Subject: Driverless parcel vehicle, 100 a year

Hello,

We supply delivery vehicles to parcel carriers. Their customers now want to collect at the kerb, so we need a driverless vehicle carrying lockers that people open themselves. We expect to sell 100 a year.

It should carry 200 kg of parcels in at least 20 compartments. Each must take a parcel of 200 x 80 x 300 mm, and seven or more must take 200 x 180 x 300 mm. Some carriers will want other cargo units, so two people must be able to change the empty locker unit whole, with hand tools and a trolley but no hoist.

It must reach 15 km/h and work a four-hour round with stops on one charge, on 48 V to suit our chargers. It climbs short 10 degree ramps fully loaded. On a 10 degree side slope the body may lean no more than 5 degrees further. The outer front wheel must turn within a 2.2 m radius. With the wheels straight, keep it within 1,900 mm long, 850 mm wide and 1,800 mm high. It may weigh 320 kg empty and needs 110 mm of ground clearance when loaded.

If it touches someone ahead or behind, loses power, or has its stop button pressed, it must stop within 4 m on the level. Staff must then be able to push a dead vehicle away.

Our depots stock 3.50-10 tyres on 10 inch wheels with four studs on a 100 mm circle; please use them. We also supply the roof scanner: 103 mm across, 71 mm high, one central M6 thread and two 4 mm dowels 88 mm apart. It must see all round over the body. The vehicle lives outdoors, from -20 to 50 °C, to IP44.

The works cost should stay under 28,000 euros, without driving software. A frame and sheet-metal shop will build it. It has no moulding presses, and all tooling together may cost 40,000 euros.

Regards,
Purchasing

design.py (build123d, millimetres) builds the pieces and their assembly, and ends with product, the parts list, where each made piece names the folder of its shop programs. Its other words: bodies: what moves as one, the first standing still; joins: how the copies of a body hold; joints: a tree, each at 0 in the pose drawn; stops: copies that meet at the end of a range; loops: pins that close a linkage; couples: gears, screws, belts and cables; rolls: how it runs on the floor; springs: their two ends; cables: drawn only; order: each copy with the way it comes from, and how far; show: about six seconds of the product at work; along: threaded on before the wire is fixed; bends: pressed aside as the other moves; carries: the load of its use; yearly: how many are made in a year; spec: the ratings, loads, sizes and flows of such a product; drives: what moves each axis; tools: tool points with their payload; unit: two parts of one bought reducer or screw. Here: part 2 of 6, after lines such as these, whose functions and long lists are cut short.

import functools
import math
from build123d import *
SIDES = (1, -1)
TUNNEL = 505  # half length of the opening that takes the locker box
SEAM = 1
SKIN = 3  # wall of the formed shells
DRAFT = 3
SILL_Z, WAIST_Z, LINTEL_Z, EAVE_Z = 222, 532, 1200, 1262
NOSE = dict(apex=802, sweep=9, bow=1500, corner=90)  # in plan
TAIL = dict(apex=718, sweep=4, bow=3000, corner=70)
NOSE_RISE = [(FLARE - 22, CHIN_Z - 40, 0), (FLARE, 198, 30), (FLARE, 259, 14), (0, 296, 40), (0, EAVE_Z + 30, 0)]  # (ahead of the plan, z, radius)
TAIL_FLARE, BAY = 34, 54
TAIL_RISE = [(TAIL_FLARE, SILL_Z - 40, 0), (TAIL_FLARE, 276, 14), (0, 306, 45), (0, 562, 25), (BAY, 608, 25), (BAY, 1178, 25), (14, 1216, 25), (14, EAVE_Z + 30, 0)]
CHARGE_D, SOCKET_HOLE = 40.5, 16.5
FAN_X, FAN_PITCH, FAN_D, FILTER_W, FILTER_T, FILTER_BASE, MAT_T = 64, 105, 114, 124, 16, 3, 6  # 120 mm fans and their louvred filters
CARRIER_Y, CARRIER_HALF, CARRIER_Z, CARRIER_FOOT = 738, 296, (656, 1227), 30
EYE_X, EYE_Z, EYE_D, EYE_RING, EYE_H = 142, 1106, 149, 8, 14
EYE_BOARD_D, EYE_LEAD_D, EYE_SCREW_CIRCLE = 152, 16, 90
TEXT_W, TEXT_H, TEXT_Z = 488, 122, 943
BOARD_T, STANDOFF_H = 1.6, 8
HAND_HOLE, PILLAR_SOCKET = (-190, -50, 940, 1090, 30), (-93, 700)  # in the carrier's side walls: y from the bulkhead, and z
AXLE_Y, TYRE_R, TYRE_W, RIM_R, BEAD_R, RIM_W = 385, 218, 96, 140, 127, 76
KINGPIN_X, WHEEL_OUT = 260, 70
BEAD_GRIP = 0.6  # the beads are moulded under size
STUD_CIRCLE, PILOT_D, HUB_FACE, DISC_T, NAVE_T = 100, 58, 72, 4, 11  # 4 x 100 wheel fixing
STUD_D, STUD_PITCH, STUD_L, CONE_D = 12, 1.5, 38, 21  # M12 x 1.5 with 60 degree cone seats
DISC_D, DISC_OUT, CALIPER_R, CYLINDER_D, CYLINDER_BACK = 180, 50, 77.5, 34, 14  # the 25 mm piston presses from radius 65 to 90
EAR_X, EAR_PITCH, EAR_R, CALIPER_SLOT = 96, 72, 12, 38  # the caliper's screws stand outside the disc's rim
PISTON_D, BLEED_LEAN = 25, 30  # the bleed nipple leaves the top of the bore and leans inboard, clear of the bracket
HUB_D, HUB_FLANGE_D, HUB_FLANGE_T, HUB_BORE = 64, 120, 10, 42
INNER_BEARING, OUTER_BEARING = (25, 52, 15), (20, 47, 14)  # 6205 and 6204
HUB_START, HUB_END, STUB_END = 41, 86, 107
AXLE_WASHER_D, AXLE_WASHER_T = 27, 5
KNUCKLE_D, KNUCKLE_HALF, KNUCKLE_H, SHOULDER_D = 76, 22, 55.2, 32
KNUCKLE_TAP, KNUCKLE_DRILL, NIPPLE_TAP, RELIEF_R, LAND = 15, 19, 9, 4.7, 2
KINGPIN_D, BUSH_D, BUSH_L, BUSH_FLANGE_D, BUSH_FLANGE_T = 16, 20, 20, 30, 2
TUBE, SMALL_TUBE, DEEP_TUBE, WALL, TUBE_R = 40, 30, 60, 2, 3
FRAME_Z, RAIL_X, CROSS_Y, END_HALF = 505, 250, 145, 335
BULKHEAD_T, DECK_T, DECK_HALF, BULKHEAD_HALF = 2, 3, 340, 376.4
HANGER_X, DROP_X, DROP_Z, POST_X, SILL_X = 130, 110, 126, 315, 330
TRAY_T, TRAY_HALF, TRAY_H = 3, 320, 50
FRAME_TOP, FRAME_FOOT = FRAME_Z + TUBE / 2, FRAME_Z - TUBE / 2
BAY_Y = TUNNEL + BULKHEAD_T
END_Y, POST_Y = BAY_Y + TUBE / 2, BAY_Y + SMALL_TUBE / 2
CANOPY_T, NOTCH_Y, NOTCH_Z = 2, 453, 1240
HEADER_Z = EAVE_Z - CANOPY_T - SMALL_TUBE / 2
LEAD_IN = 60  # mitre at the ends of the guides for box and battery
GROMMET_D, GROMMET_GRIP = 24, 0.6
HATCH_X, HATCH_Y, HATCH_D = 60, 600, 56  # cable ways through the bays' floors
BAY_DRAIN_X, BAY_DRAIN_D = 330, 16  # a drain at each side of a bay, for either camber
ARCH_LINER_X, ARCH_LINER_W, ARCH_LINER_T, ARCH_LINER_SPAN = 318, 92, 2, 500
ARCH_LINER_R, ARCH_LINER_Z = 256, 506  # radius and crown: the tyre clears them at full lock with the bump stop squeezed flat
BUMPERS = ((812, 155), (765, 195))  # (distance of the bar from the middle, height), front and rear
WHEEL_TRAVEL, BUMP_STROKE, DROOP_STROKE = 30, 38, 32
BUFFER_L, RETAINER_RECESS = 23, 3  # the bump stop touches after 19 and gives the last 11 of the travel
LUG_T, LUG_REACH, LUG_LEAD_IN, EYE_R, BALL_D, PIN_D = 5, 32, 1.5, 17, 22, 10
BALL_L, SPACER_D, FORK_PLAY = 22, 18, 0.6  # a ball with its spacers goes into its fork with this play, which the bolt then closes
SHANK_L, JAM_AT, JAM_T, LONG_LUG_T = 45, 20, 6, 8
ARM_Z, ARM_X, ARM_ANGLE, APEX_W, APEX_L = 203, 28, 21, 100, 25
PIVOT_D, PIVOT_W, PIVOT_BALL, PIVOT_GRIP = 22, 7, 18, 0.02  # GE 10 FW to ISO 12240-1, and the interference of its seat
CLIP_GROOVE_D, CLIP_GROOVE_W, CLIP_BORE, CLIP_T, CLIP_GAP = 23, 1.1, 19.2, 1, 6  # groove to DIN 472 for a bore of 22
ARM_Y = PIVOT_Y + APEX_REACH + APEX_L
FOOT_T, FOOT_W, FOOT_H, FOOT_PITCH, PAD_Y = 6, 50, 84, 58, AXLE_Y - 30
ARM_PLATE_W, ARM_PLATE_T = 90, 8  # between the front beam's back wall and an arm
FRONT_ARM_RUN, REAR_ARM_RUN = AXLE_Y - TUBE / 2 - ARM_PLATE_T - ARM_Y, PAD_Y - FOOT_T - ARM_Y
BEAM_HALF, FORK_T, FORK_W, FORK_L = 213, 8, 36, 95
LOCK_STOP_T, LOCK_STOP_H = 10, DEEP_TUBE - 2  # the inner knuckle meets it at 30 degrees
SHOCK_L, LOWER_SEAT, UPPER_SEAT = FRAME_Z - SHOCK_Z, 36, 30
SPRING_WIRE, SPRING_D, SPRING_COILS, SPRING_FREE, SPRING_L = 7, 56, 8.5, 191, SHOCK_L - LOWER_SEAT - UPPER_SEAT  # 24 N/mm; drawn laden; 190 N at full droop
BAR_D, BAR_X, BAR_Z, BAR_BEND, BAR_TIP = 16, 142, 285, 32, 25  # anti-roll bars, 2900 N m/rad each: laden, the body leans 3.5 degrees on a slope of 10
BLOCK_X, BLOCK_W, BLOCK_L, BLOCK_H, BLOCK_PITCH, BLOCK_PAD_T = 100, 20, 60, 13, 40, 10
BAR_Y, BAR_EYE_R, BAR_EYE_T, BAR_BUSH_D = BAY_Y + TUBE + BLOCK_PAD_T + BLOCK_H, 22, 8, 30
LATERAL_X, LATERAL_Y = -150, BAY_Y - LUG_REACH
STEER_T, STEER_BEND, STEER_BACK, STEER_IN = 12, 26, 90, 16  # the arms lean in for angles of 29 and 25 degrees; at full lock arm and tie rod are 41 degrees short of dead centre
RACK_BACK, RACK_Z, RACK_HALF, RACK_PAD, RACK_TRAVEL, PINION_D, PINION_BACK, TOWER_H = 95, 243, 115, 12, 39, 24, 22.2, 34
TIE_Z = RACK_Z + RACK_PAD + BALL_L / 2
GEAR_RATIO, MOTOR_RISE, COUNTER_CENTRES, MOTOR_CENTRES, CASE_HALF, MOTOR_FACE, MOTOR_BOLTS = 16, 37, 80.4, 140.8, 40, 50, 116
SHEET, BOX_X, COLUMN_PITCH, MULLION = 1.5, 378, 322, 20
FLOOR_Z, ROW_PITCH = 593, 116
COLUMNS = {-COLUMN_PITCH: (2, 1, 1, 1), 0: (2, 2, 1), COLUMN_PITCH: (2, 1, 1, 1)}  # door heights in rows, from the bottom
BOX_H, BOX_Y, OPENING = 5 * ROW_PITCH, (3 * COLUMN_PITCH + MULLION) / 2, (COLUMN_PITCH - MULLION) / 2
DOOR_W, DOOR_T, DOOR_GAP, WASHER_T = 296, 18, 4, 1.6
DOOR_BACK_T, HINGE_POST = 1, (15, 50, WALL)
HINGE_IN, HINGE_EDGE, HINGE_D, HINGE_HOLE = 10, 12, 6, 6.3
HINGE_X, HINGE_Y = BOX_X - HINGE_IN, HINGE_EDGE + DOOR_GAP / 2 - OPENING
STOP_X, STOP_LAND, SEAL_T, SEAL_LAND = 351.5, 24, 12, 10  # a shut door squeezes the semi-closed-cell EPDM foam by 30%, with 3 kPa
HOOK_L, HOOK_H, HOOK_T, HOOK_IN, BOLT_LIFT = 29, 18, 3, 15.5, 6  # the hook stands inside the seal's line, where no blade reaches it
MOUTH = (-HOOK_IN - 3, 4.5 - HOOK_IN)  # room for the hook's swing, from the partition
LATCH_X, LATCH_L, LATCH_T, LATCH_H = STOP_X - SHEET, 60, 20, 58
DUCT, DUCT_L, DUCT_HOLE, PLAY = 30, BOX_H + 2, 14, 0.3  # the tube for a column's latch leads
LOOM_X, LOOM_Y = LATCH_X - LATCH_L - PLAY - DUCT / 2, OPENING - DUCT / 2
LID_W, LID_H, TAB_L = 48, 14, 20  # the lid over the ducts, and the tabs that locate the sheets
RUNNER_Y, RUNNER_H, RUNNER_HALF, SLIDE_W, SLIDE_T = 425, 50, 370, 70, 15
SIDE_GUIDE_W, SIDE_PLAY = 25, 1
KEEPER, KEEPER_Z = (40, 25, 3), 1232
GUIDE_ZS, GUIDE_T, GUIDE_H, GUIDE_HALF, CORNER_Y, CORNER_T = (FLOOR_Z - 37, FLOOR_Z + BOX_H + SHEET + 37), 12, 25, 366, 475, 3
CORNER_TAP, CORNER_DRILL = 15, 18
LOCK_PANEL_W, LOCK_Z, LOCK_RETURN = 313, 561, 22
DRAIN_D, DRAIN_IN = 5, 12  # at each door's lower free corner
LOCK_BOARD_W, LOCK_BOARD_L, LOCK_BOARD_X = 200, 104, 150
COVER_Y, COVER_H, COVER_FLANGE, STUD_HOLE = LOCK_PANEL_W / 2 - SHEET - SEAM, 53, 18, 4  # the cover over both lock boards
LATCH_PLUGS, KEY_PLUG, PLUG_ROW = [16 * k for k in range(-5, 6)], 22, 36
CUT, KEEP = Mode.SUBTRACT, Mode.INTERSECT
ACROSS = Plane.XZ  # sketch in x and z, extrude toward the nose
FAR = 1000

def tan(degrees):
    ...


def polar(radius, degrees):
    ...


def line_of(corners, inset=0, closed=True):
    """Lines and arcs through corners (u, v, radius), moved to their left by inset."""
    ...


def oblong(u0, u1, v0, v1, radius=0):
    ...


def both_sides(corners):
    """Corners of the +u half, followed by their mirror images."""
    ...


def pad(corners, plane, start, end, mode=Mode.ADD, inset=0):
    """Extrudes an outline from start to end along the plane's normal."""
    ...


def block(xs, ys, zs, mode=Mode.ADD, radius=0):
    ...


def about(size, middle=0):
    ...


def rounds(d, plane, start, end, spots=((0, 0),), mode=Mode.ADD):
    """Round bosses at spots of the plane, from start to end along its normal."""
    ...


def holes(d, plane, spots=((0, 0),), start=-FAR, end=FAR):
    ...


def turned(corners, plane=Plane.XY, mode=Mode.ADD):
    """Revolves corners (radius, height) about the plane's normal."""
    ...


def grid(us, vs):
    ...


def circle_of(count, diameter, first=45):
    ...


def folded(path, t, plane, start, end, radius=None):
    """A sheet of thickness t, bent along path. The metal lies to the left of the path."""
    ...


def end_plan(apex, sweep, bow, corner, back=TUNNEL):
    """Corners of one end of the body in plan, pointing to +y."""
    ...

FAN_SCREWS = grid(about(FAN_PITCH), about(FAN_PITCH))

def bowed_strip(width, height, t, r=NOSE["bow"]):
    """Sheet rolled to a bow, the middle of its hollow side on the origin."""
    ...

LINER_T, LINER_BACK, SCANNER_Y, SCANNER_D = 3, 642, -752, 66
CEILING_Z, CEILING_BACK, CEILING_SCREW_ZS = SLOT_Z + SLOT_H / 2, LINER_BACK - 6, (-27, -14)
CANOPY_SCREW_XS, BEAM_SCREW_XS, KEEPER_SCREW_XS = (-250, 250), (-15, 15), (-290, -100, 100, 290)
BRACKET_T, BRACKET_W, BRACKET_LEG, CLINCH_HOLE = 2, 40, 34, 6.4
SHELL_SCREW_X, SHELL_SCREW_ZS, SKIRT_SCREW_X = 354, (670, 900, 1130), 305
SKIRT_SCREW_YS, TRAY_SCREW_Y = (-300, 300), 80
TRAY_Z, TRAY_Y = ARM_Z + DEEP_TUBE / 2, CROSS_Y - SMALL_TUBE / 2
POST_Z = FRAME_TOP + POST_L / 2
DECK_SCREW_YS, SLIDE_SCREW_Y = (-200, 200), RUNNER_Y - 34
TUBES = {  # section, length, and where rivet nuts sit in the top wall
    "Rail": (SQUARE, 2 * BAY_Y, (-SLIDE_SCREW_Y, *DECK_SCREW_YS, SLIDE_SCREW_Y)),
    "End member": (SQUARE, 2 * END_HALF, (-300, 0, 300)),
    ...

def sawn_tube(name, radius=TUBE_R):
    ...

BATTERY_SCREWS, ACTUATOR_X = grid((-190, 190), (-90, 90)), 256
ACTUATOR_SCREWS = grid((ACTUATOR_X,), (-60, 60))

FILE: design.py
def make_battery_tray():
    with BuildPart() as tray:
        folded([(-TRAY_Y, TRAY_H), (-TRAY_Y, 0), (TRAY_Y, 0), (TRAY_Y, TRAY_H)], TRAY_T, Plane.YZ, -TRAY_HALF, TRAY_HALF)
        holes(10, Plane.XY, BATTERY_SCREWS)
        holes(9, Plane.XY, ACTUATOR_SCREWS)
        holes(6, Plane.XY, [(s * SKIRT_SCREW_X, s * TRAY_SCREW_Y) for s in SIDES])
        holes(50, Plane.XY, grid((-110, 0, 110), (-70, 70)))  # drains
    return tray.part


def tapered(length, low, high):
    """Corners of a bar that has its length at low, and a lead-in at each end that rises to high."""
    return both_sides([(length / 2, low), (length / 2 - (high - low) * tan(LEAD_IN), high)])


BATTERY_GUIDE, BATTERY_GUIDE_XS = (200, 8, 20), (-200, 110)


def make_battery_guide():
    """Four of them bring the battery over its screw holes, and a fifth stops it."""
    length, t, high = BATTERY_GUIDE
    with BuildPart() as guide:
        pad(tapered(length, 0, t), Plane.XY, 0, high)
    return guide.part


TAPPED_BAR, LINER_SCREW_XS = (30, 8), (290, 322)
LINER_SCREWS = [(0, x - ARCH_LINER_X) for x in LINER_SCREW_XS]
LINER_TAB = 64, [x - RAIL_X - TUBE / 2 for x in LINER_SCREW_XS]  # length, and where it is tapped
ARM_TOP = BUMPERS[0][1] + SMALL_TUBE / 2
SCANNER_POST = CEILING_Z - LINER_T - ARM_TOP, [CEILING_Z + z - ARM_TOP for z in CEILING_SCREW_ZS]


def tapped_bar(length, screws):
    with BuildPart() as bar:
        block((0, length), about(TAPPED_BAR[0]), (0, TAPPED_BAR[1]))
        holes(5, Plane.XY, grid(screws, (0,)))  # M5
    return bar.part


def make_liner_tab():
    return tapped_bar(*LINER_TAB)


def make_scanner_post():
    return tapped_bar(*SCANNER_POST)


def make_arch_liner():
    with BuildPart() as liner:
        add(bowed_strip(ARCH_LINER_SPAN, ARCH_LINER_W, ARCH_LINER_T, ARCH_LINER_R))
        holes(6, ACROSS, LINER_SCREWS)
    return liner.part


BAY_FLOOR_SCREWS, HATCHES = grid(TUBES["End member"][2], (END_Y,)), grid((-HATCH_X, HATCH_X), (HATCH_Y,))
FLOOR_GAP, OUTLET, OUTLET_NUT_HOLE, BAY_DRAINS = 2, (170, 625), 5.4, grid((-BAY_DRAIN_X, BAY_DRAIN_X), (HATCH_Y,))
LAMP_SOCKET = (-250, 660)  # for the lamps' plug, within reach from the wheel arch


def bay_floor(plan):
    """Closes a bay against spray from the road; the notches round the drop posts' welds are filled with seam sealer."""
    with BuildPart() as floor:
        pad(end_plan(**plan, back=BAY_Y - SKIN - FLOOR_GAP + PLAY), Plane.XY, -BULKHEAD_T, 0, inset=SKIN + FLOOR_GAP)
        for side in SIDES:
            block(about(TUBE + 10, side * DROP_X), (0, BAY_Y + TUBE + 5), about(FAR), CUT, 5)
        holes(6, Plane.XY, BAY_FLOOR_SCREWS)
        holes(HATCH_D, Plane.XY, HATCHES)
        holes(BAY_DRAIN_D, Plane.XY, BAY_DRAINS)
    return floor.part


def make_front_bay_floor():
    with BuildPart() as floor:
        add(bay_floor(NOSE))
        holes(FAN_D, Plane.XY, [OUTLET])  # lets the cooling air and the speaker's sound out
        holes(OUTLET_NUT_HOLE, Plane((*OUTLET, 0)), FAN_SCREWS)
        holes(SOCKET_HOLE, Plane.XY, [LAMP_SOCKET])
    return floor.part


def make_rear_bay_floor():
    return bay_floor(TAIL)


def floor_seal(plan):
    """A sponge strip along a bay floor's rim; the shell squeezes it as it slides home."""
    with BuildPart() as seal:
        pad(end_plan(**plan, back=0), Plane.XY, 0, 6, inset=SKIN - 1.5)
        pad(end_plan(**plan, back=0), Plane.XY, 0, 6, CUT, SKIN + 8.5)
        block(about(FAR), (0, BAY_Y), about(FAR), CUT)
    return seal.part


DECK_LEADS = [(s * 318, s * 230) for s in SIDES]  # sockets for the box, within reach through the slot under it


def make_deck():
    with BuildPart() as deck:
        block(about(2 * DECK_HALF), about(2 * (TUNNEL - SEAM)), (0, DECK_T), radius=5)
        holes(6, Plane.XY, grid(about(2 * RAIL_X), TUBES["Rail"][2]) + grid(about(2 * SKIRT_SCREW_X), SKIRT_SCREW_YS))
        holes(SOCKET_HOLE, Plane.XY, DECK_LEADS)
    return deck.part


# Units on the bulkheads: x and z of the middle as seen from the bay, width, height, depth, cooling fins
FRONT_UNITS = {"Computer": (0, 830, 300, 220, 100, 14), "Router": (-150, 1080, 140, 100, 40, 0), "Network switch": (30, 1080, 150, 100, 35, 0),
               "Light controller": (190, 1080, 90, 100, 30, 0), "Inertial unit": (0, 610, 100, 60, 40, 0), "Speaker": (-160, 612, 80, 70, 50, 4),
               "Lidar interface": (170, 612, 90, 60, 35, 0)}
REAR_UNITS = {"Traction controller": (150, 690, 190, 150, 70, 10), "Contactor": (-30, 660, 70, 70, 65, 0), "Fuse box": (-180, 670, 150, 90, 50, 0),
              "Converter 24 V": (-170, 870, 160, 100, 45, 8), "Converter 12 V": (170, 870, 160, 100, 45, 8), "Vehicle controller": (130, 1080, 200, 140, 50, 0),
              "Safety relay": (-140, 1080, 100, 100, 45, 0), "Branch fuse box": (-10, 830, 130, 90, 40, 0), "Steering fuse": (30, 690, 42, 60, 40, 0),
              "Charge relay": (0, 960, 70, 50, 45, 0), "Release relay": (-30, 1090, 90, 80, 45, 0), "Hold-up buffer": (-245, 1090, 60, 160, 110, 0)}
FACE_UNITS = {"Text panel": (0, TEXT_Z, TEXT_W, TEXT_H, 17, 0), "Stereo camera": (0, 760, 210, 80, 24, 0), "Signal camera": (0, 834, 64, 56, 22, 0), "Face camera": (0, 1160, 60, 50, 16, 0)}
GUIDE_SCREW_XS = (-220, 220)
CARRIER_SCREWS = grid(about(2 * CARRIER_HALF - 36), (720, 1170))
POST_SCREWS = grid((-POST_X, POST_X), [POST_Z + along for along in TUBES["Body post"][2]])
SHELL_SCREWS = grid((-SHELL_SCREW_X, SHELL_SCREW_X), SHELL_SCREW_ZS)
KEEPER_SCREWS = grid(KEEPER_SCREW_XS, (HEADER_Z,))
BAY_WIDER = BAY * tan(DRAFT)


def feet_of(w, h):
    """Where a unit's M5 screws go in: at four corners if it is tall, or else at two ends."""
    return grid(about(w - 20), about(h - 20) if h > 110 else (0,))


def unit_screws(units):
    return [(x + u, z + v) for x, z, w, h, *_ in units.values() for u, v in feet_of(w, h)]


def bulkhead(screws, edge):
    """Drawn flat: y is the height above the road, and z points into the bay. Its sides follow the shell within 0.5, and reach down beside the end member."""
    ear, foot = END_HALF + 0.5, FRAME_FOOT - BULKHEAD_T
    with BuildPart() as wall:
        pad(both_sides([(ear, FRAME_TOP, 2), (ear, foot, 2), (BULKHEAD_HALF, foot, 2), *[(BULKHEAD_HALF + ahead * tan(DRAFT), min(z, EAVE_Z - CANOPY_T - 1), 2) for ahead, z, _ in edge]]), Plane.XY, 0, BULKHEAD_T)
        holes(6, Plane.XY, POST_SCREWS + grid(GUIDE_SCREW_XS, GUIDE_ZS) + KEEPER_SCREWS + screws)
    return wall.part


def make_front_bulkhead():
    return bulkhead(unit_screws(FRONT_UNITS) + CARRIER_SCREWS + SHELL_SCREWS, NOSE_RISE[-1:])


def make_rear_bulkhead():
    return bulkhead(unit_screws(REAR_UNITS) + [(x + math.copysign(BAY_WIDER, x), z) for x, z in SHELL_SCREWS], TAIL_RISE[3:])


EYE_SCREWS = circle_of(3, EYE_SCREW_CIRCLE, 90)
EYE_STANDOFFS = [(s * EYE_X + u, EYE_Z + v) for s in SIDES for u, v in EYE_SCREWS]


def make_face_carrier():
    w, deep = CARRIER_HALF, BAY_Y - CARRIER_Y
    with BuildPart() as carrier:
        folded([(CARRIER_FOOT - w, 0), (-w, 0), (-w, deep), (w, deep), (w, 0), (w - CARRIER_FOOT, 0)], SHEET, Plane.XY, *CARRIER_Z)
        holes(CLINCH_HOLE, ACROSS, CARRIER_SCREWS, end=10)
        holes(5.5, ACROSS, unit_screws(FACE_UNITS))
        holes(4.2, ACROSS, EYE_STANDOFFS)
        holes(EYE_LEAD_D, ACROSS, grid((-EYE_X, EYE_X), (EYE_Z,)) + [unit[:2] for unit in FACE_UNITS.values()])
        pad(oblong(*HAND_HOLE), Plane.YZ, -FAR, FAR, CUT)  # to the plugs of the upper units
        holes(SOCKET_HOLE, Plane.YZ, [PILLAR_SOCKET], start=0)
    return carrier.part


def make_eye_board():
    with BuildPart() as board:
        rounds(EYE_BOARD_D, Plane.XY, 0, BOARD_T)
        holes(EYE_LEAD_D, Plane.XY)
        holes(3.2, Plane.XY, EYE_SCREWS)
    return board.part


def make_eye_ring():
    """A diffuser that stands over the circle of LEDs."""
    outer, inner = EYE_D / 2, EYE_D / 2 - EYE_RING
    with BuildPart() as ring:
        turned([(inner, 0), (outer, 0), (outer, EYE_H, 2), (inner, EYE_H, 2)])
        turned(oblong(inner + 1.5, outer - 1.5, 0, EYE_H - 1.5), mode=CUT)
    return ring.part


# ---------------------------------------------------------------- front axle and steering

KINGPIN_GRIP, KINGPIN_AF, KINGPIN_HEAD_T, KINGPIN_THREAD = DEEP_TUBE + 2 * FORK_T - 0.3, 22, 8, 21
KNUCKLE_SCREWS, CALIPER_SCREWS = grid((-24, 24), (-15, 15)), grid((-EAR_X,), about(EAR_PITCH))
CALIPER_WAY = oblong(-FAR, CALIPER_SLOT / 2 - CALIPER_R, *about(CALIPER_SLOT), CALIPER_SLOT / 2)  # the cylinder stands through its bracket, with its port in the open
ARM_HOLE, TIE_HOLE, TIE_SEAT = 9, 10.2, TIE_Z - BALL_L / 2 - TYRE_R
STUDS = circle_of(4, STUD_CIRCLE)
RACK_SCREWS, SERVO_SCREWS = grid((-30, 30), (-26, 26)), grid((-28, 28), (-28, 28))
RACK_PLATE_T = 5


def make_fork_plate():
    r = FORK_W / 2
    with BuildPart() as fork:
        pad([(-FORK_L, -r), (r, -r, r), (r, r, r), (-FORK_L, r)], Plane.XY, *about(FORK_T))
        holes(KINGPIN_D, Plane.XY)
    return fork.part


def make_arm_plate():
    """Takes a front arm's moment to the beam's top and bottom edges, past the middle of its back wall."""
    with BuildPart() as plate:
        block(about(ARM_PLATE_W), about(DEEP_TUBE), (0, ARM_PLATE_T))
    return plate.part


def make_lock_stop():
    """Caps the beam's end, and stops the knuckle just past the rack's working stroke."""
    with BuildPart() as stop:
        block((0, LOCK_STOP_T), about(TUBE), about(LOCK_STOP_H))
    return stop.part


def threaded_end(start, end):
    """Corners of an M12 end with a land for the washer, a relief and a lead-in."""
    return [(6, start), (6, start + LAND), (RELIEF_R, start + LAND), (RELIEF_R, start + LAND + 3), (6, start + LAND + 3), (6, end - 1.3), (RELIEF_R, end), (0, end)]


KINGPIN_R = KINGPIN_D / 2 - 0.02
KINGPIN_PROFILE = [(0, 0), (KINGPIN_R, 0), (KINGPIN_R, KINGPIN_GRIP - 0.8), (KINGPIN_R - 0.8, KINGPIN_GRIP), *threaded_end(KINGPIN_GRIP, KINGPIN_GRIP + KINGPIN_THREAD)]
BUSH_R, BUSH_BORE = BUSH_D / 2 + 0.025, KINGPIN_D + 0.06  # pressing in closes the bore to 16
BUSH_PROFILE = [(BUSH_BORE / 2, -BUSH_FLANGE_T), (BUSH_FLANGE_D / 2, -BUSH_FLANGE_T), (BUSH_FLANGE_D / 2, 0), (BUSH_R, 0), (BUSH_R, BUSH_L - 1), (BUSH_R - 0.5, BUSH_L), (BUSH_BORE / 2, BUSH_L)]
INNER_SEAT_R, OUTER_SEAT_R, SEAT_END = INNER_BEARING[0] / 2, OUTER_BEARING[0] / 2, HUB_END - 0.5
KNUCKLE_PROFILE = [(0, -KNUCKLE_HALF), (KNUCKLE_D / 2, -KNUCKLE_HALF), (KNUCKLE_D / 2, KNUCKLE_HALF - 1), (KNUCKLE_D / 2 - 1, KNUCKLE_HALF), (SHOULDER_D / 2, KNUCKLE_HALF),
                   (SHOULDER_D / 2, HUB_START - 0.5), (SHOULDER_D / 2 - 0.5, HUB_START), (INNER_SEAT_R, HUB_START), (INNER_SEAT_R, HUB_FACE - 1), (INNER_SEAT_R - 0.5, HUB_FACE),
                   (OUTER_SEAT_R, HUB_FACE), (OUTER_SEAT_R, SEAT_END - 1), (OUTER_SEAT_R - 0.5, SEAT_END), *threaded_end(SEAT_END, STUB_END)]


def make_kingpin():
    with BuildPart() as pin:
        hexagon(KINGPIN_AF, -KINGPIN_HEAD_T, 0)
        turned(KINGPIN_PROFILE)
    return pin.part


def make_kingpin_bush():
    with BuildPart() as bush:
        turned(BUSH_PROFILE)
    return bush.part


def make_axle_washer():
    with BuildPart() as washer:
        rounds(AXLE_WASHER_D, Plane.XY, 0, AXLE_WASHER_T)
        holes(12.5, Plane.XY)
    return washer.part


def make_knuckle():
    """z is the stub axle and y the kingpin."""
    with BuildPart() as knuckle:
        turned(KNUCKLE_PROFILE)
        block(about(FAR), about(KNUCKLE_H), about(FAR), KEEP)
        holes(BUSH_D, ACROSS)
        holes(5, Plane.YZ, end=0)  # grease way
        holes(6, Plane.YZ, end=NIPPLE_TAP - KNUCKLE_D / 2)  # M6
        holes(8, Plane.XY, KNUCKLE_SCREWS, KNUCKLE_HALF - KNUCKLE_TAP)  # M8
        holes(6.8, Plane.XY, KNUCKLE_SCREWS, KNUCKLE_HALF - KNUCKLE_DRILL)
    return knuckle.part


INNER_BORE_R, OUTER_BORE_R = ((bearing[1] - 0.014) / 2 for bearing in (INNER_BEARING, OUTER_BEARING))  # M7
HUB_INBOARD = [(HUB_D / 2 - 1, HUB_START), (HUB_D / 2, HUB_START + 1), (HUB_D / 2, HUB_FACE - HUB_FLANGE_T), (HUB_FLANGE_D / 2, HUB_FACE - HUB_FLANGE_T)]
HUB_OUTBOARD = [(HUB_FLANGE_D / 2, HUB_FACE), (PILOT_D / 2, HUB_FACE), (PILOT_D / 2, HUB_END - 1), (PILOT_D / 2 - 1, HUB_END)]
HUB_OUTER_SEAT = [(OUTER_BORE_R + 0.5, HUB_END), (OUTER_BORE_R, HUB_END - 0.5), (OUTER_BORE_R, HUB_FACE), (HUB_BORE / 2, HUB_FACE)]
HUB_INNER_SEAT = [(HUB_BORE / 2, HUB_START + INNER_BEARING[2]), (INNER_BORE_R, HUB_START + INNER_BEARING[2]), (INNER_BORE_R, HUB_START + 0.5), (INNER_BORE_R + 0.5, HUB_START)]


def make_hub():
    with BuildPart() as hub:
        turned(HUB_INBOARD + HUB_OUTBOARD + HUB_OUTER_SEAT + HUB_INNER_SEAT)
        holes(STUD_D, Plane.XY, STUDS)
    return hub.part


def make_left_steering_arm():
    """Screwed to the knuckle: it carries the caliper ahead of the axle and the tie rod behind it."""
    top, face = TIE_SEAT, KNUCKLE_HALF + STEER_T
    ahead, back, ear = -EAR_X - EAR_R, STEER_BACK + 20, EAR_PITCH / 2 + EAR_R
    with BuildPart() as arm:
        pad([(ahead, -ear, EAR_R), (0, -60, 60), (back, -60, 30), (back, -4), (46, -4, 8), (36, 34, 10), (-40, 34, 30), (-80, ear, 30), (ahead, ear, EAR_R)], Plane.XY, KNUCKLE_HALF, face)
        pad(CALIPER_WAY, Plane.XY, -FAR, FAR, CUT)
        folded([(top, -STEER_IN - 16), (top, face), (-12, face)], STEER_T, Plane.YZ, STEER_BACK - 20, back, STEER_BEND)
        holes(SHOULDER_D + 0.4, Plane.XY)
        holes(ARM_HOLE, Plane.XY, KNUCKLE_SCREWS + CALIPER_SCREWS)
        holes(TIE_HOLE, ACROSS, [(STEER_BACK, -STEER_IN)])
    return arm.part


def make_right_steering_arm():
    with BuildPart() as arm:
        add(make_left_steering_arm())
        mirror(about=Plane.XZ, mode=Mode.REPLACE)
    return arm.part


def make_rack_plate():
    wide = lambda y: ARM_X + (AXLE_Y - RACK_BACK - ARM_Y - y) * tan(ARM_ANGLE) + 6
    with BuildPart() as plate:
        pad(both_sides([(wide(-42), -42, 5), (wide(42), 42, 5)]), Plane.XY, 0, RACK_PLATE_T)
        holes(9, Plane.XY, RACK_SCREWS)
    return plate.part


TIE_CENTRES = math.hypot(KINGPIN_X - STEER_IN - RACK_HALF, RACK_BACK - STEER_BACK)
TIE_ROD_L, LATERAL_ROD_L = (centres - 2 * (JAM_AT + JAM_T) for centres in (TIE_CENTRES, DROP_X - LATERAL_X))
ROD_AF, ROD_TAP, ROD_DRILL = 18, 23, 28


def link_rod(length):
    """Hexagon bar, tapped M12 at both ends for rod ends."""
    with BuildPart() as rod:
        with BuildSketch(Plane.YZ):
            RegularPolygon(ROD_AF / 2, 6, major_radius=False)
        extrude(amount=length)
        for d, depth in ((12, ROD_TAP), (10.2, ROD_DRILL)):
            holes(d, Plane.YZ, end=depth)
            holes(d, Plane.YZ, start=length - depth)
    return rod.part


def make_tie_rod():
    return link_rod(TIE_ROD_L)


def make_lateral_rod():
    return link_rod(LATERAL_ROD_L)


BAR_PATH = [(BAR_X, AXLE_Y - BAR_TIP - BAR_Y), (BAR_X, 0, BAR_BEND), (-BAR_X, 0, BAR_BEND), (-BAR_X, AXLE_Y - BAR_TIP - BAR_Y)]
BLOCK_SCREWS = grid((0,), about(BLOCK_PITCH))


def make_roll_bar():
    """Turns in two blocks on the frame; its arms slide in rubber bushes on the axle."""
    path = line_of(BAR_PATH, closed=False)
    with BuildPart() as bar:
        with BuildSketch(Plane(path @ 0, z_dir=path % 0)):
            Circle(BAR_D / 2)
        sweep(path=path)
    return bar.part


def make_bar_pad():
    with BuildPart() as plate:
        block(about(BLOCK_W), about(BLOCK_L), (0, BLOCK_PAD_T))
        holes(8, Plane.XY, BLOCK_SCREWS)  # M8
    return plate.part


def bar_eye(reach):
    r = BAR_EYE_R
    with BuildPart() as eye:
        pad([(-reach, -r), (r, -r, r), (r, r, r), (-reach, r)], Plane.XY, *about(BAR_EYE_T))
        holes(BAR_BUSH_D, Plane.XY)
    return eye.part


def make_bar_eye():
    return bar_eye(BAR_Z - TYRE_R - DEEP_TUBE / 2)


def make_road_spring():
    with BuildPart() as spring:
        turned(oblong(SPRING_D / 2 - SPRING_WIRE, SPRING_D / 2, 0, SPRING_L))
    return spring.part


# ---------------------------------------------------------------- locker box

def door_rows(heights):
    """(underside of the shelf below, height) of each door in a column, from the floor."""
    return [(sum(heights[:k]) * ROW_PITCH, rows * ROW_PITCH) for k, rows in enumerate(heights)]


def latch_height(z, pitch):
    return z + SHEET + WASHER_T + (pitch - DOOR_GAP) / 2


OUTER_COLUMN, MIDDLE_COLUMN = COLUMNS[COLUMN_PITCH], COLUMNS[0]
HINGES = [(s * HINGE_X, s * (y + HINGE_Y)) for s in SIDES for y in COLUMNS]
LATCH_SCREWS = [(-48, -18), (-30, 18)]
LOCK_BOARD_SCREWS = grid((*about(LOCK_BOARD_W - 10), 0), about(LOCK_BOARD_L - 10))
LOCK_STANDOFFS = [(s * (LOCK_BOARD_X + v), u) for s in SIDES for u, v in LOCK_BOARD_SCREWS]
COVER_STUDS = grid((-320, 320), about(2 * COVER_Y + COVER_FLANGE))
COVER_LEAD_X = LOCK_BOARD_X - PLUG_ROW
DUCTS = [(s * LOOM_X, s * (y + LOOM_Y)) for s in SIDES for y in COLUMNS]
LID_L, LID_SCREWS = 2 * COLUMN_PITCH + LID_W, grid((12,), (-280, -60, 60, 280))
LID_STANDOFFS = [(s * (LOOM_X + u), s * (LOOM_Y + v)) for s in SIDES for u, v in LID_SCREWS]
PARTITION_TABS, CENTRE_TABS, SHELF_TAB = (40, 230), (-400, 0, 400), 60


def duct_ways(spots, play):
    for x, y in spots:
        block(about(DUCT + 2 * play, x), about(DUCT + 2 * play, y), about(FAR), CUT, TUBE_R)


def tab_slots():
    """The slots in floor and top that locate the partitions and the centre wall."""
    for side, y in grid(SIDES, COLUMNS):
        for x in PARTITION_TABS:
            block(about(TAB_L + PLAY, side * x), about(SHEET + PLAY, side * (y + OPENING + SHEET / 2)), about(FAR), CUT)
    for y in CENTRE_TABS:
        block(about(SHEET + PLAY), about(TAB_L + PLAY, y), about(FAR), CUT)


def make_box_floor():
    with BuildPart() as floor:
        folded([(BOX_X, -12), (BOX_X, SHEET), (-BOX_X, SHEET), (-BOX_X, -12)], SHEET, ACROSS, -BOX_Y, BOX_Y)
        holes(HINGE_HOLE, Plane.XY, HINGES)
        holes(4.2, Plane.XY, LOCK_STANDOFFS)
        holes(STUD_HOLE, Plane.XY, COVER_STUDS)
        holes(GROMMET_D, Plane.XY, DUCTS[1::3])
        tab_slots()
    return floor.part


def make_box_top():
    with BuildPart() as top:
        folded([(-BOX_X, 19), (-BOX_X, 0), (BOX_X, 0), (BOX_X, 19)], SHEET, ACROSS, -BOX_Y, BOX_Y)
        holes(HINGE_HOLE, Plane.XY, HINGES)
        holes(4.2, Plane.XY, LID_STANDOFFS)
        duct_ways(DUCTS, 0.1)
        tab_slots()
    return top.part


def make_centre_wall():
    with BuildPart() as wall:
        block(about(SHEET), about(2 * (BOX_Y - SHEET)), (SHEET, BOX_H))
        for y in CENTRE_TABS:
            block(about(SHEET), about(TAB_L, y), (0, BOX_H + SHEET))
        for side, (y, heights) in grid(SIDES, COLUMNS.items()):
            for z, _ in door_rows(heights)[1:]:
                block(about(FAR), about(TAB_L + PLAY, side * (y + SHELF_TAB)), about(SHEET + PLAY, z + SHEET / 2), CUT)
    return wall.part


def make_end_wall():
    with BuildPart() as wall:
        folded([(SHEET - BOX_X, 0), (BOX_X, 0), (BOX_X, MULLION)], SHEET, Plane.XY, SHEET, BOX_H)
    return wall.part


def partition(heights):
    """The wall on a column's latch side; its flange is the mullion between two columns."""
    with BuildPart() as wall:
        folded([(SHEET / 2, OPENING), (BOX_X, OPENING), (BOX_X, OPENING + MULLION)], SHEET, Plane.XY, SHEET, BOX_H)
        for x in PARTITION_TABS:
            block(about(TAB_L, x), (OPENING, OPENING + SHEET), (0, BOX_H + SHEET))
        holes(CLINCH_HOLE, ACROSS, [(LATCH_X + u, latch_height(*row) + v) for row in door_rows(heights) for u, v in LATCH_SCREWS])
    return wall.part


def make_outer_partition():
    return partition(OUTER_COLUMN)


def make_middle_partition():
    return partition(MIDDLE_COLUMN)


HINGE_WALL_Y = SHEET - OPENING - MULLION
POST_FACE, POST_BACK, EAR_END = HINGE_WALL_Y + HINGE_POST[0], BOX_X - SHEET - HINGE_POST[1], HINGE_Y + 18


def make_hinge_post():
    """Backs the mullion, against which the open doors stop."""
    return sawn_tube("Hinge post")


def make_shelf():
    """Flanged to both partitions and notched round the hinge post, with an ear between two doors for the hinge rod."""
    front = STOP_X - SHEET
    with BuildPart() as shelf:
        folded([(OPENING, -14), (OPENING, SHEET), (HINGE_WALL_Y, SHEET), (HINGE_WALL_Y, -14)], SHEET, Plane.YZ, SHEET / 2, front)
        block((front - 10, BOX_X - 2), (POST_FACE, EAR_END), (0, SHEET), radius=2)
        block((POST_BACK - 0.3, FAR), (-FAR, POST_FACE), about(FAR), CUT)
        block((LATCH_X - LATCH_L, FAR), (-FAR, HINGE_WALL_Y + 3 * SHEET), about(FAR), CUT)  # clears the next column's clinch nuts
        block((LOOM_X - DUCT / 2 - PLAY, FAR), (OPENING - 3 * SHEET, FAR), about(FAR), CUT)
        duct_ways([(LOOM_X, LOOM_Y)], PLAY)
        block(about(SHEET), about(TAB_L, SHELF_TAB), (0, SHEET))
        holes(HINGE_HOLE + PLAY, Plane.XY, [(HINGE_X, HINGE_Y)])
    return shelf.part


def duct_holes(heights):
    """(y, z) in a duct of the holes that the latches cover."""
    return [((DUCT - LATCH_T) / 2, latch_height(*row) - SHEET) for row in door_rows(heights)]


def duct(heights):
    """Keeps a column's latch leads from parcels and fingers."""
    with BuildPart() as tube:
        pad(oblong(*about(DUCT), *about(DUCT), TUBE_R), Plane.XY, 0, DUCT_L)
        pad(oblong(*about(DUCT), *about(DUCT), TUBE_R), Plane.XY, 0, DUCT_L, CUT, SHEET)
        holes(DUCT_HOLE, Plane.YZ, duct_holes(heights), start=0)
    return tube.part


def make_outer_duct():
    return duct(OUTER_COLUMN)


def make_middle_duct():
    return duct(MIDDLE_COLUMN)


def make_duct_lid():
    """A pan upside down on the box: under it the leads cross from the outer ducts to the middle one, which ends inside the lock cover."""
    top, relief = LID_H + SHEET, 4 * SHEET
    with BuildPart() as lid:
        folded(both_sides([(LID_W / 2, SHEET), (LID_W / 2, top)]), SHEET, ACROSS, *about(LID_L - relief))
        folded(both_sides([(LID_L / 2, SHEET), (LID_L / 2, top)]), SHEET, Plane.YZ, *about(LID_W - relief))
        holes(3.6, Plane.XY, LID_SCREWS)
    return lid.part


SEAL_START = EAR_END + 1


def ladder_outline(start):
    return oblong(start, OPENING, SHEET, BOX_H)


def ladder_openings(heights, land):
    return [oblong(SEAL_START + SEAL_LAND, OPENING - land, z + SHEET + SEAL_LAND, z + pitch - SEAL_LAND, 5) for z, pitch in door_rows(heights)]


def ladder(heights, t, start, land):
    """A frame round each of a column's openings."""
    with BuildPart() as frame:
        pad(ladder_outline(start), Plane.YZ, 0, t)
        for opening in ladder_openings(heights, land):
            pad(opening, Plane.YZ, 0, t, CUT)
    return frame.part


def door_stop(heights):
    with BuildPart() as stop:
        add(ladder(heights, SHEET, POST_FACE, STOP_LAND))
        for row in door_rows(heights):
            block((0, SHEET), [OPENING + y for y in MOUTH], about(HOOK_H + 4, latch_height(*row)), CUT)
        for z, _ in door_rows(heights)[1:]:
            block((0, SHEET), (POST_FACE, EAR_END + 0.3), (z - 0.3, z + SHEET + 0.3), CUT)  # welded shut round the shelf's ear
    return stop.part


def make_outer_door_stop():
    return door_stop(OUTER_COLUMN)


def make_middle_door_stop():
    return door_stop(MIDDLE_COLUMN)


def make_outer_door_seal():
    return ladder(OUTER_COLUMN, SEAL_T, SEAL_START, SEAL_LAND)


def make_middle_door_seal():
    return ladder(MIDDLE_COLUMN, SEAL_T, SEAL_START, SEAL_LAND)


BOLT_X, BOLT_W, BOLT_T = LATCH_X - 6, 6, 10
BOLT_Y, HOOK_Y = 1 + BOLT_T / 2 - LATCH_T, OPENING - HOOK_IN - HINGE_Y


def door(rows):
    """A shallow pan round its hinge axis."""
    h, face, back = rows * ROW_PITCH - DOOR_GAP, HINGE_IN, HINGE_IN - DOOR_T
    near, far, relief = -HINGE_EDGE, DOOR_W - HINGE_EDGE, 2 * SHEET
    with BuildPart() as pan:
        folded([(back, near), (face, near), (face, far), (back, far)], SHEET, Plane.XY, relief, h - relief)
        folded([(back, 0), (face, 0), (face, h), (back, h)], SHEET, ACROSS, relief - far, -near - relief)
        holes(HINGE_HOLE, Plane.XY)
        holes(DRAIN_D, Plane.YZ, [(far - DRAIN_IN, DRAIN_IN)])
    return pan.part


def make_small_door():
    return door(1)


def make_tall_door():
    return door(2)


def door_back(rows):
    """Closes the pan, and is the face that the seal bears on."""
    back = HINGE_IN - DOOR_T
    with BuildPart() as plate:
        block((back, back + DOOR_BACK_T), (SHEET - HINGE_EDGE, DOOR_W - HINGE_EDGE - SHEET), (SHEET, rows * ROW_PITCH - DOOR_GAP - SHEET))
        block(about(FAR), about(HOOK_T + PLAY, HOOK_Y), about(HOOK_H + PLAY, (rows * ROW_PITCH - DOOR_GAP) / 2), CUT)
    return plate.part


def make_small_door_back():
    return door_back(1)


def make_tall_door_back():
    return door_back(2)

def make_door_hook():
    """Its foot is welded into the pan, behind the door's back."""
    back, inside = HINGE_IN - DOOR_T, (HINGE_IN - DOOR_T + DOOR_BACK_T, HINGE_IN - SHEET)
    (low, high), (notch_far, notch_near), tip = about(HOOK_H), about(BOLT_W + 2.4, BOLT_X - HINGE_X + 1), back - HOOK_L
    with BuildPart() as hook:
        pad([(tip, low + 3, 2), (back, low), (0, low), (0, high), (notch_near, high), (notch_near, high - 5.5), (notch_far, high - 5.5), (notch_far, high), (tip + 7.5, high), (tip, high - 6)], ACROSS, *about(HOOK_T))
        block(inside, about(HOOK_T), about(2 * HOOK_H))
    return hook.part


HINGE_ROD_L, HINGE_HEAD_D, HINGE_HEAD_T, HINGE_THREAD = BOX_H + 15, 10, 5, 17
HINGE_KEY, HINGE_SOCKET, HINGE_POINT = 4, 3, [(1, -HINGE_ROD_L), (HINGE_D / 2, 4 - HINGE_ROD_L)]


def make_hinge_rod():
    """A hexagon key in its head holds it against the lock nut, and its point finds the doors' holes."""
    floor = HINGE_HEAD_T - HINGE_SOCKET
    with BuildPart() as rod:
        turned([(0, -HINGE_ROD_L), *HINGE_POINT, (HINGE_D / 2, 0), (0, 0)])
        rounds(HINGE_HEAD_D, Plane.XY, 0, HINGE_HEAD_T)
        hexagon(HINGE_KEY, floor, HINGE_HEAD_T, CUT)
        turned([(0, floor - 0.3 * HINGE_KEY), (HINGE_KEY / 2 - 0.05, floor), (0, floor)], mode=CUT)  # the drill's point
    return rod.part


def make_runner_cap():
    with BuildPart() as cap:
        block(about(TUBE), about(RUNNER_H), (0, WALL), radius=TUBE_R)
    return cap.part


STRIP_EDGE, GUIDE_FACE = -14, RUNNER_Y - TUBE / 2 - SIDE_PLAY - SLIDE_SCREW_Y
SIDE_GUIDE_L = 2 * (DECK_HALF - SLIDE_T * tan(LEAD_IN))


def make_slide_strip():
    """Its ramps lift a box that comes in up to 11 low. The box is changed empty, onto a trolley."""
    with BuildPart() as strip:
        pad(tapered(2 * DECK_HALF, 0, SLIDE_T), ACROSS, -STRIP_EDGE - SLIDE_W, -STRIP_EDGE)
        holes(6.5, Plane.XY, grid((-RAIL_X, RAIL_X), (0,)))
    return strip.part


def make_side_guide():
    """Leads a runner all the way in, from up to 10 aside."""
    with BuildPart() as guide:
        pad(tapered(SIDE_GUIDE_L, GUIDE_FACE - SIDE_GUIDE_W, GUIDE_FACE), Plane.XY, 0, SLIDE_T)
        holes(6.5, Plane.XY, grid((-RAIL_X, RAIL_X), (0,)))
    return guide.part


def make_keeper():
    """An angle over the box's corner blocks: it keeps a half drawn box from tipping."""
    w, h, t = KEEPER
    with BuildPart() as keeper:
        pad([(0, 0), (w, 0), (w, t), (t, t), (t, h), (0, h)], Plane.YZ, *about(2 * GUIDE_HALF))
        holes(5.5, ACROSS, grid(KEEPER_SCREW_XS, (HEADER_Z - KEEPER_Z,)))
    return keeper.part


def make_guide_rail():
    with BuildPart() as rail:
        Box(2 * GUIDE_HALF, GUIDE_T, GUIDE_H)
        holes(5, ACROSS, grid(GUIDE_SCREW_XS, (0,)))  # M5
        for side, (d, depth) in grid(SIDES, ((6, CORNER_TAP), (5, CORNER_DRILL))):  # M6
            holes(d, Plane.YZ, start=side * (GUIDE_HALF - depth), end=side * FAR)
    return rail.part


CORNER_BLOCK, CORNER_RISE = (30, 15, 50), FLOOR_Z - GUIDE_ZS[0]


def make_corner_block():
    with BuildPart() as corner:
        block((-CORNER_BLOCK[0], 0), about(CORNER_BLOCK[1]), (0, CORNER_BLOCK[2]))
        holes(6, Plane.YZ, [(0, CORNER_RISE)], -CORNER_TAP)  # M6
        holes(5, Plane.YZ, [(0, CORNER_RISE)], -CORNER_DRILL)
    return corner.part


GUIDE_Y = TUNNEL - GUIDE_T / 2


def make_corner_plate():
    """Ties a corner block of the box to the end of a guide rail."""
    with BuildPart() as plate:
        block((CORNER_Y - GUIDE_Y - 12, 5.5), about(34), (0, CORNER_T), radius=3)
        holes(6.6, Plane.XY)
        block(about(6.6 + 2 * SIDE_PLAY, CORNER_Y - GUIDE_Y), about(6.6), about(FAR), CUT, 3.3)
    return plate.part


def make_lock_panel():
    """Its ends are folded back over the lock cover."""
    with BuildPart() as panel:
        folded(both_sides([(LOCK_PANEL_W / 2, SHEET - LOCK_RETURN), (LOCK_PANEL_W / 2, SHEET)]), SHEET, ACROSS, LOCK_Z + 2 - FLOOR_Z, LOCK_Z + COVER_H - FLOOR_Z)
        holes(SOCKET_HOLE, Plane.XY)
    return panel.part


def make_lock_cover():
    """A hat section from one lock panel to the other: it keeps spray and fingers off the lock boards."""
    with BuildPart() as cover:
        folded(both_sides([(-COVER_Y - COVER_FLANGE, -SHEET), (-COVER_Y, -SHEET), (-COVER_Y, -COVER_H)]), SHEET, Plane.YZ, *about(2 * (BOX_X - 2 * SHEET) - SEAM))
        holes(5, Plane.XY, COVER_STUDS)
        for side in SIDES:
            block((side * (BOX_X - LOCK_RETURN - 3 * SHEET), side * FAR), about(FAR), (-3 * SHEET, 0), CUT)  # the flanges pass the lock panels' ends
            holes(GROMMET_D, ACROSS, [(side * COVER_LEAD_X, -RUNNER_H / 2)], 0, -side * FAR)
    return cover.part


def make_lock_board():
    with BuildPart() as board:
        block(about(LOCK_BOARD_W), about(LOCK_BOARD_L), (0, BOARD_T))
        holes(3.2, Plane.XY, LOCK_BOARD_SCREWS)
    return board.part


# ---------------------------------------------------------------- bought running gear

def both_flanks(corners):
    """A wheel's section from its outer half, given as (radius, distance from the wheel's middle, corner radius)."""
    return [(r, WHEEL_OUT + side * z, *rest) for side in (1, -1) for r, z, *rest in corners[::side]]


def make_tyre():
    wall, flange = TYRE_W / 2, RIM_W / 2 - 4
    with BuildPart() as tyre:
        turned(both_flanks([(TYRE_R, 14), (TYRE_R - 6, wall - 3, 16), (172, wall + 1, 50), (RIM_R + 2, flange + 3), (RIM_R, flange), (BEAD_R - BEAD_GRIP, flange), (BEAD_R - BEAD_GRIP, flange - 10),
                            (RIM_R, flange - 9), (172, wall - 7, 30), (TYRE_R - 13, wall - 12, 10)]))
        for side in SIDES:
            turned(oblong(TYRE_R - 5, TYRE_R + 1, *about(4, WHEEL_OUT + side * 10)), mode=CUT)
            with Locations((0, 0, WHEEL_OUT + side * 37)), PolarLocations(TYRE_R - 1, 48, 2 + side * 1.5):
                Box(15, 5, 36, rotation=(0, -side * 24, 0), mode=CUT)
    return tyre.part


def cone_seat(r):
    return r, (r - CONE_D / 2) / tan(30)


def make_wheel():
    """10 inch cast wheel with five twin spokes and a domed centre."""
    edge, seat = RIM_W / 2, HUB_FACE + DISC_T
    with BuildPart() as wheel:
        with Locations((0, 0, seat + 14)), PolarLocations(0, 5, 20):
            for side in SIDES:
                with Locations(Pos(87, side * 15) * Rot(0, 0, side * 10)):
                    Box(84, 11, 18)
        fillet([e for e in wheel.edges().group_by(Axis.Z)[-1] if e.length > 50], 4)
        rounds(2 * BEAD_R - 6, Plane.XY, seat + 8, FAR, mode=KEEP)
        turned(both_flanks([(BEAD_R - 9, 8), (BEAD_R, 15), (BEAD_R, edge - 4), (RIM_R, edge - 4), (RIM_R, edge, 2), (BEAD_R - 3, edge, 4), (BEAD_R - 6, 18), (BEAD_R - 14, 11)]))
        turned([(PILOT_D / 2 + 0.1, seat), (66, seat), (66, seat + 13, 3), (36, seat + 25), (33, seat + 36, 8), (0, seat + 38), (0, seat + 33), (PILOT_D / 2 - 3, seat + 31), (PILOT_D / 2 + 0.1, seat + 12)])
        rounds(8, Plane((*polar(BEAD_R - 7, 56), WHEEL_OUT + 16), z_dir=(*polar(-1, 56), 0.7)), 0, 26)  # tyre valve
        for spot in STUDS:
            turned([(0, -NAVE_T), (STUD_D / 2 + 1, -NAVE_T), cone_seat(STUD_D / 2 + 1), cone_seat(CONE_D / 2), (14.5, 0), (14.5, 40), (0, 40)], Plane((*spot, seat + NAVE_T)), CUT)
    return wheel.part


def make_brake_disc():
    hat, (inner, outer) = HUB_FLANGE_D / 2 + 1, about(DISC_T, DISC_OUT)
    with BuildPart() as disc:
        turned([(hat, inner), (DISC_D / 2, inner), (DISC_D / 2, outer), (hat + DISC_T, outer), (hat + DISC_T, HUB_FACE + DISC_T), (PILOT_D / 2 + 0.1, HUB_FACE + DISC_T), (PILOT_D / 2 + 0.1, HUB_FACE), (hat, HUB_FACE)])
        holes(STUD_D + 0.5, Plane.XY, STUDS)
        holes(6, Plane.XY, circle_of(12, DISC_D - 24))
    return disc.part


CALIPER_FACE = KNUCKLE_HALF + STEER_T


def make_caliper():
    """For the front left and the rear right wheel, where +y is up."""
    inner = DISC_OUT - DISC_T / 2
    bleed = Plane((-CALIPER_R, PISTON_D / 2, CYLINDER_BACK + 5), (1, 0, 0), (0, 1, -tan(BLEED_LEAN)))
    with BuildPart() as caliper:  # its body floats on pins and centres itself on the disc; drawn as one with its bracket
        block((-DISC_D / 2 - 14, 23 - DISC_D / 2), about(48), (CALIPER_FACE, DISC_OUT + 14), radius=9)
        block(about(18, -EAR_X), about(EAR_PITCH + 18), (CALIPER_FACE, inner), radius=9)
        rounds(CYLINDER_D, Plane.XY, CYLINDER_BACK, inner - 1, [(-CALIPER_R, 0)])
        turned([(0, 0), (5, 0), (5, 9), (2.2, 9), (2.2, 16), (3, 17), (2, 21), (0, 21)], bleed)  # bleed nipple on its boss
        pad(circle_of(6, 8 / math.cos(math.pi / 6), 0), bleed, 9, 14)
        rounds(DISC_D + 4, Plane.XY, *about(DISC_T + 1, DISC_OUT), mode=CUT)
        holes(8, Plane.XY, CALIPER_SCREWS)
    return caliper.part


def make_mirrored_caliper():
    """For the front right and the rear left wheel, so that its nipple is on top too."""
    with BuildPart() as caliper:
        add(make_caliper())
        mirror(about=Plane.XZ, mode=Mode.REPLACE)
    return caliper.part


def plain_ring(bore, outside, height):
    with BuildPart() as ring:
        turned(oblong(bore / 2, outside / 2, 0, height))
    return ring.part


def inner_ring(bore, outside, width):
    return plain_ring(bore, bore + 8.6, width)


def outer_ring(bore, outside, width):
    return plain_ring(bore + 8.7, outside, width)


def ball_eye():
    """The eye of a spherical bearing at the origin, its bolt along z."""
    rounds(2 * EYE_R, Plane.XY, -6, 6)
    Sphere(BALL_D / 2 + 0.03, mode=CUT)


def spaced_ball(d, neck):
    """A bearing's ball with its two spacers, which flare to a chamfered seat."""
    seat, end = SPACER_D / 2, BALL_L / 2
    flare = [(neck, end - 3), (seat, end - 1.5), (seat, end - 0.5), (seat - 0.5, end), (0, end)]
    with BuildPart() as ball:
        Sphere(d / 2)
        turned([*[(r, -z) for r, z in reversed(flare)], *flare])
        holes(PIN_D + 0.05, Plane.XY)
    return ball.part


def make_joint_ball():
    return spaced_ball(BALL_D, 7)


def make_rod_end():
    with BuildPart() as end:
        rounds(12, Plane.YZ, 16.5, SHANK_L)
        rounds(11, Plane.YZ, 13, 16.5)
        ball_eye()
    return end.part


def make_pivot_bearing():
    with BuildPart() as ring:
        rounds(PIVOT_D, Plane.XY, *about(PIVOT_W))
        Sphere(PIVOT_BALL / 2 + 0.03, mode=CUT)
    return ring.part


def make_pivot_ball():
    return spaced_ball(PIVOT_BALL, 6.6)


def make_pivot_clip():
    with BuildPart() as clip:
        add(plain_ring(CLIP_BORE, CLIP_GROOVE_D, CLIP_T))
        block((-FAR, 0), about(CLIP_GAP), about(FAR), CUT)
    return clip.part


PISTON_AT, PISTON_T, DAMPER_TOP = 88, 10, SHOCK_L - UPPER_SEAT - 45


def make_damper():
    """From the lower eye along x: spring seat, and the cylinder in which the piston ends the droop."""
    with BuildPart() as damper:
        turned([(0, 13), (5.5, 13), (5.5, 20), (30, LOWER_SEAT - 4), (30, LOWER_SEAT), (20, LOWER_SEAT), (20, LOWER_SEAT + 8), (17, LOWER_SEAT + 8), (17, DAMPER_TOP), (0, DAMPER_TOP)], Plane.YZ)
        ball_eye()
        holes(28, Plane.YZ, start=PISTON_AT - PISTON_T / 2 - BUMP_STROKE, end=PISTON_AT + PISTON_T / 2 + DROOP_STROKE)
        holes(12.1, Plane.YZ, start=PISTON_AT)
    return damper.part


def make_damper_rod():
    """From the upper eye along x: collar, rod and piston."""
    near, far = about(PISTON_T, SHOCK_L - PISTON_AT)
    with BuildPart() as rod:
        turned([(0, 13), (5.5, 13), (5.5, 20), (14, 21), (14, UPPER_SEAT - 5), (6, UPPER_SEAT - 5), (6, near), (13.95, near), (13.95, far), (0, far)], Plane.YZ)
        ball_eye()
    return rod.part


def make_spring_retainer():
    """Slotted, so that it slips under the rod's collar while the spring is held down."""
    with BuildPart() as retainer:
        turned([(6, UPPER_SEAT - 5), (14.1, UPPER_SEAT - 5), (14.1, UPPER_SEAT - 5 - RETAINER_RECESS), (18, UPPER_SEAT - 5 - RETAINER_RECESS), (30, UPPER_SEAT - 4), (30, UPPER_SEAT),
                (20, UPPER_SEAT), (20, UPPER_SEAT + 3), (6, UPPER_SEAT + 3)], Plane.YZ)
        block((0, FAR), about(12.2), (0, FAR), CUT)
    return retainer.part


def make_bump_stop():
    with BuildPart() as buffer:
        turned([(6, UPPER_SEAT + 3), (17, UPPER_SEAT + 3), (13, UPPER_SEAT + 3 + BUFFER_L), (6, UPPER_SEAT + 3 + BUFFER_L)], Plane.YZ)
    return buffer.part


def make_bar_block():
    """One half of a split bearing, its parting face on z = 0."""
    with BuildPart() as half:
        block(about(BLOCK_W), about(BLOCK_L), (0, BLOCK_H), radius=3)
        holes(BAR_D + 0.3, Plane.YZ)
        holes(9, Plane.XY, BLOCK_SCREWS)
    return half.part


def make_bar_bush():
    r, t, bore = BAR_BUSH_D / 2, BAR_EYE_T / 2, BAR_D / 2 + 0.1
    with BuildPart() as bush:
        turned([(bore, -t - 4), (r - 1, -t - 4), (r + 1.5, -t), (r, -t), (r, t), (r + 3, t), (r + 3, t + 4), (bore, t + 4)])
    return bush.part


def make_grease_nipple():
    with BuildPart() as nipple:  # DIN 71412 A
        turned([(0, -5.5), (3, -5.5), (3, 3), (2.2, 6), (3.25, 7.5), (1.5, 10), (0, 10)])
        hexagon(7, 0, 3)
    return nipple.part


COUNTER_AT, MOTOR_AT = (polar(centres, 180 - MOTOR_RISE) for centres in (COUNTER_CENTRES, MOTOR_CENTRES))  # (y, z) from the axle
MOTOR_SCREWS = grid(about(MOTOR_BOLTS), about(MOTOR_BOLTS))
FOOT_X = ARM_X + REAR_ARM_RUN * tan(ARM_ANGLE)
FOOT_SCREWS = grid((-FOOT_X, FOOT_X), about(FOOT_PITCH, ARM_Z - TYRE_R))


def gear_case(big, small, xs, mode=Mode.ADD):
    slant = math.degrees(math.acos((big - small) / MOTOR_CENTRES))
    rim = lambda side: [polar(big, 180 - MOTOR_RISE + side * slant), tuple(Vector(MOTOR_AT) + Vector(polar(small, 180 - MOTOR_RISE + side * slant)))[:2]]
    pad(rim(-1) + rim(1)[::-1], Plane.YZ, *xs, mode)
    rounds(2 * big, Plane.YZ, *xs, mode=mode)
    rounds(2 * small, Plane.YZ, *xs, [MOTOR_AT], mode)
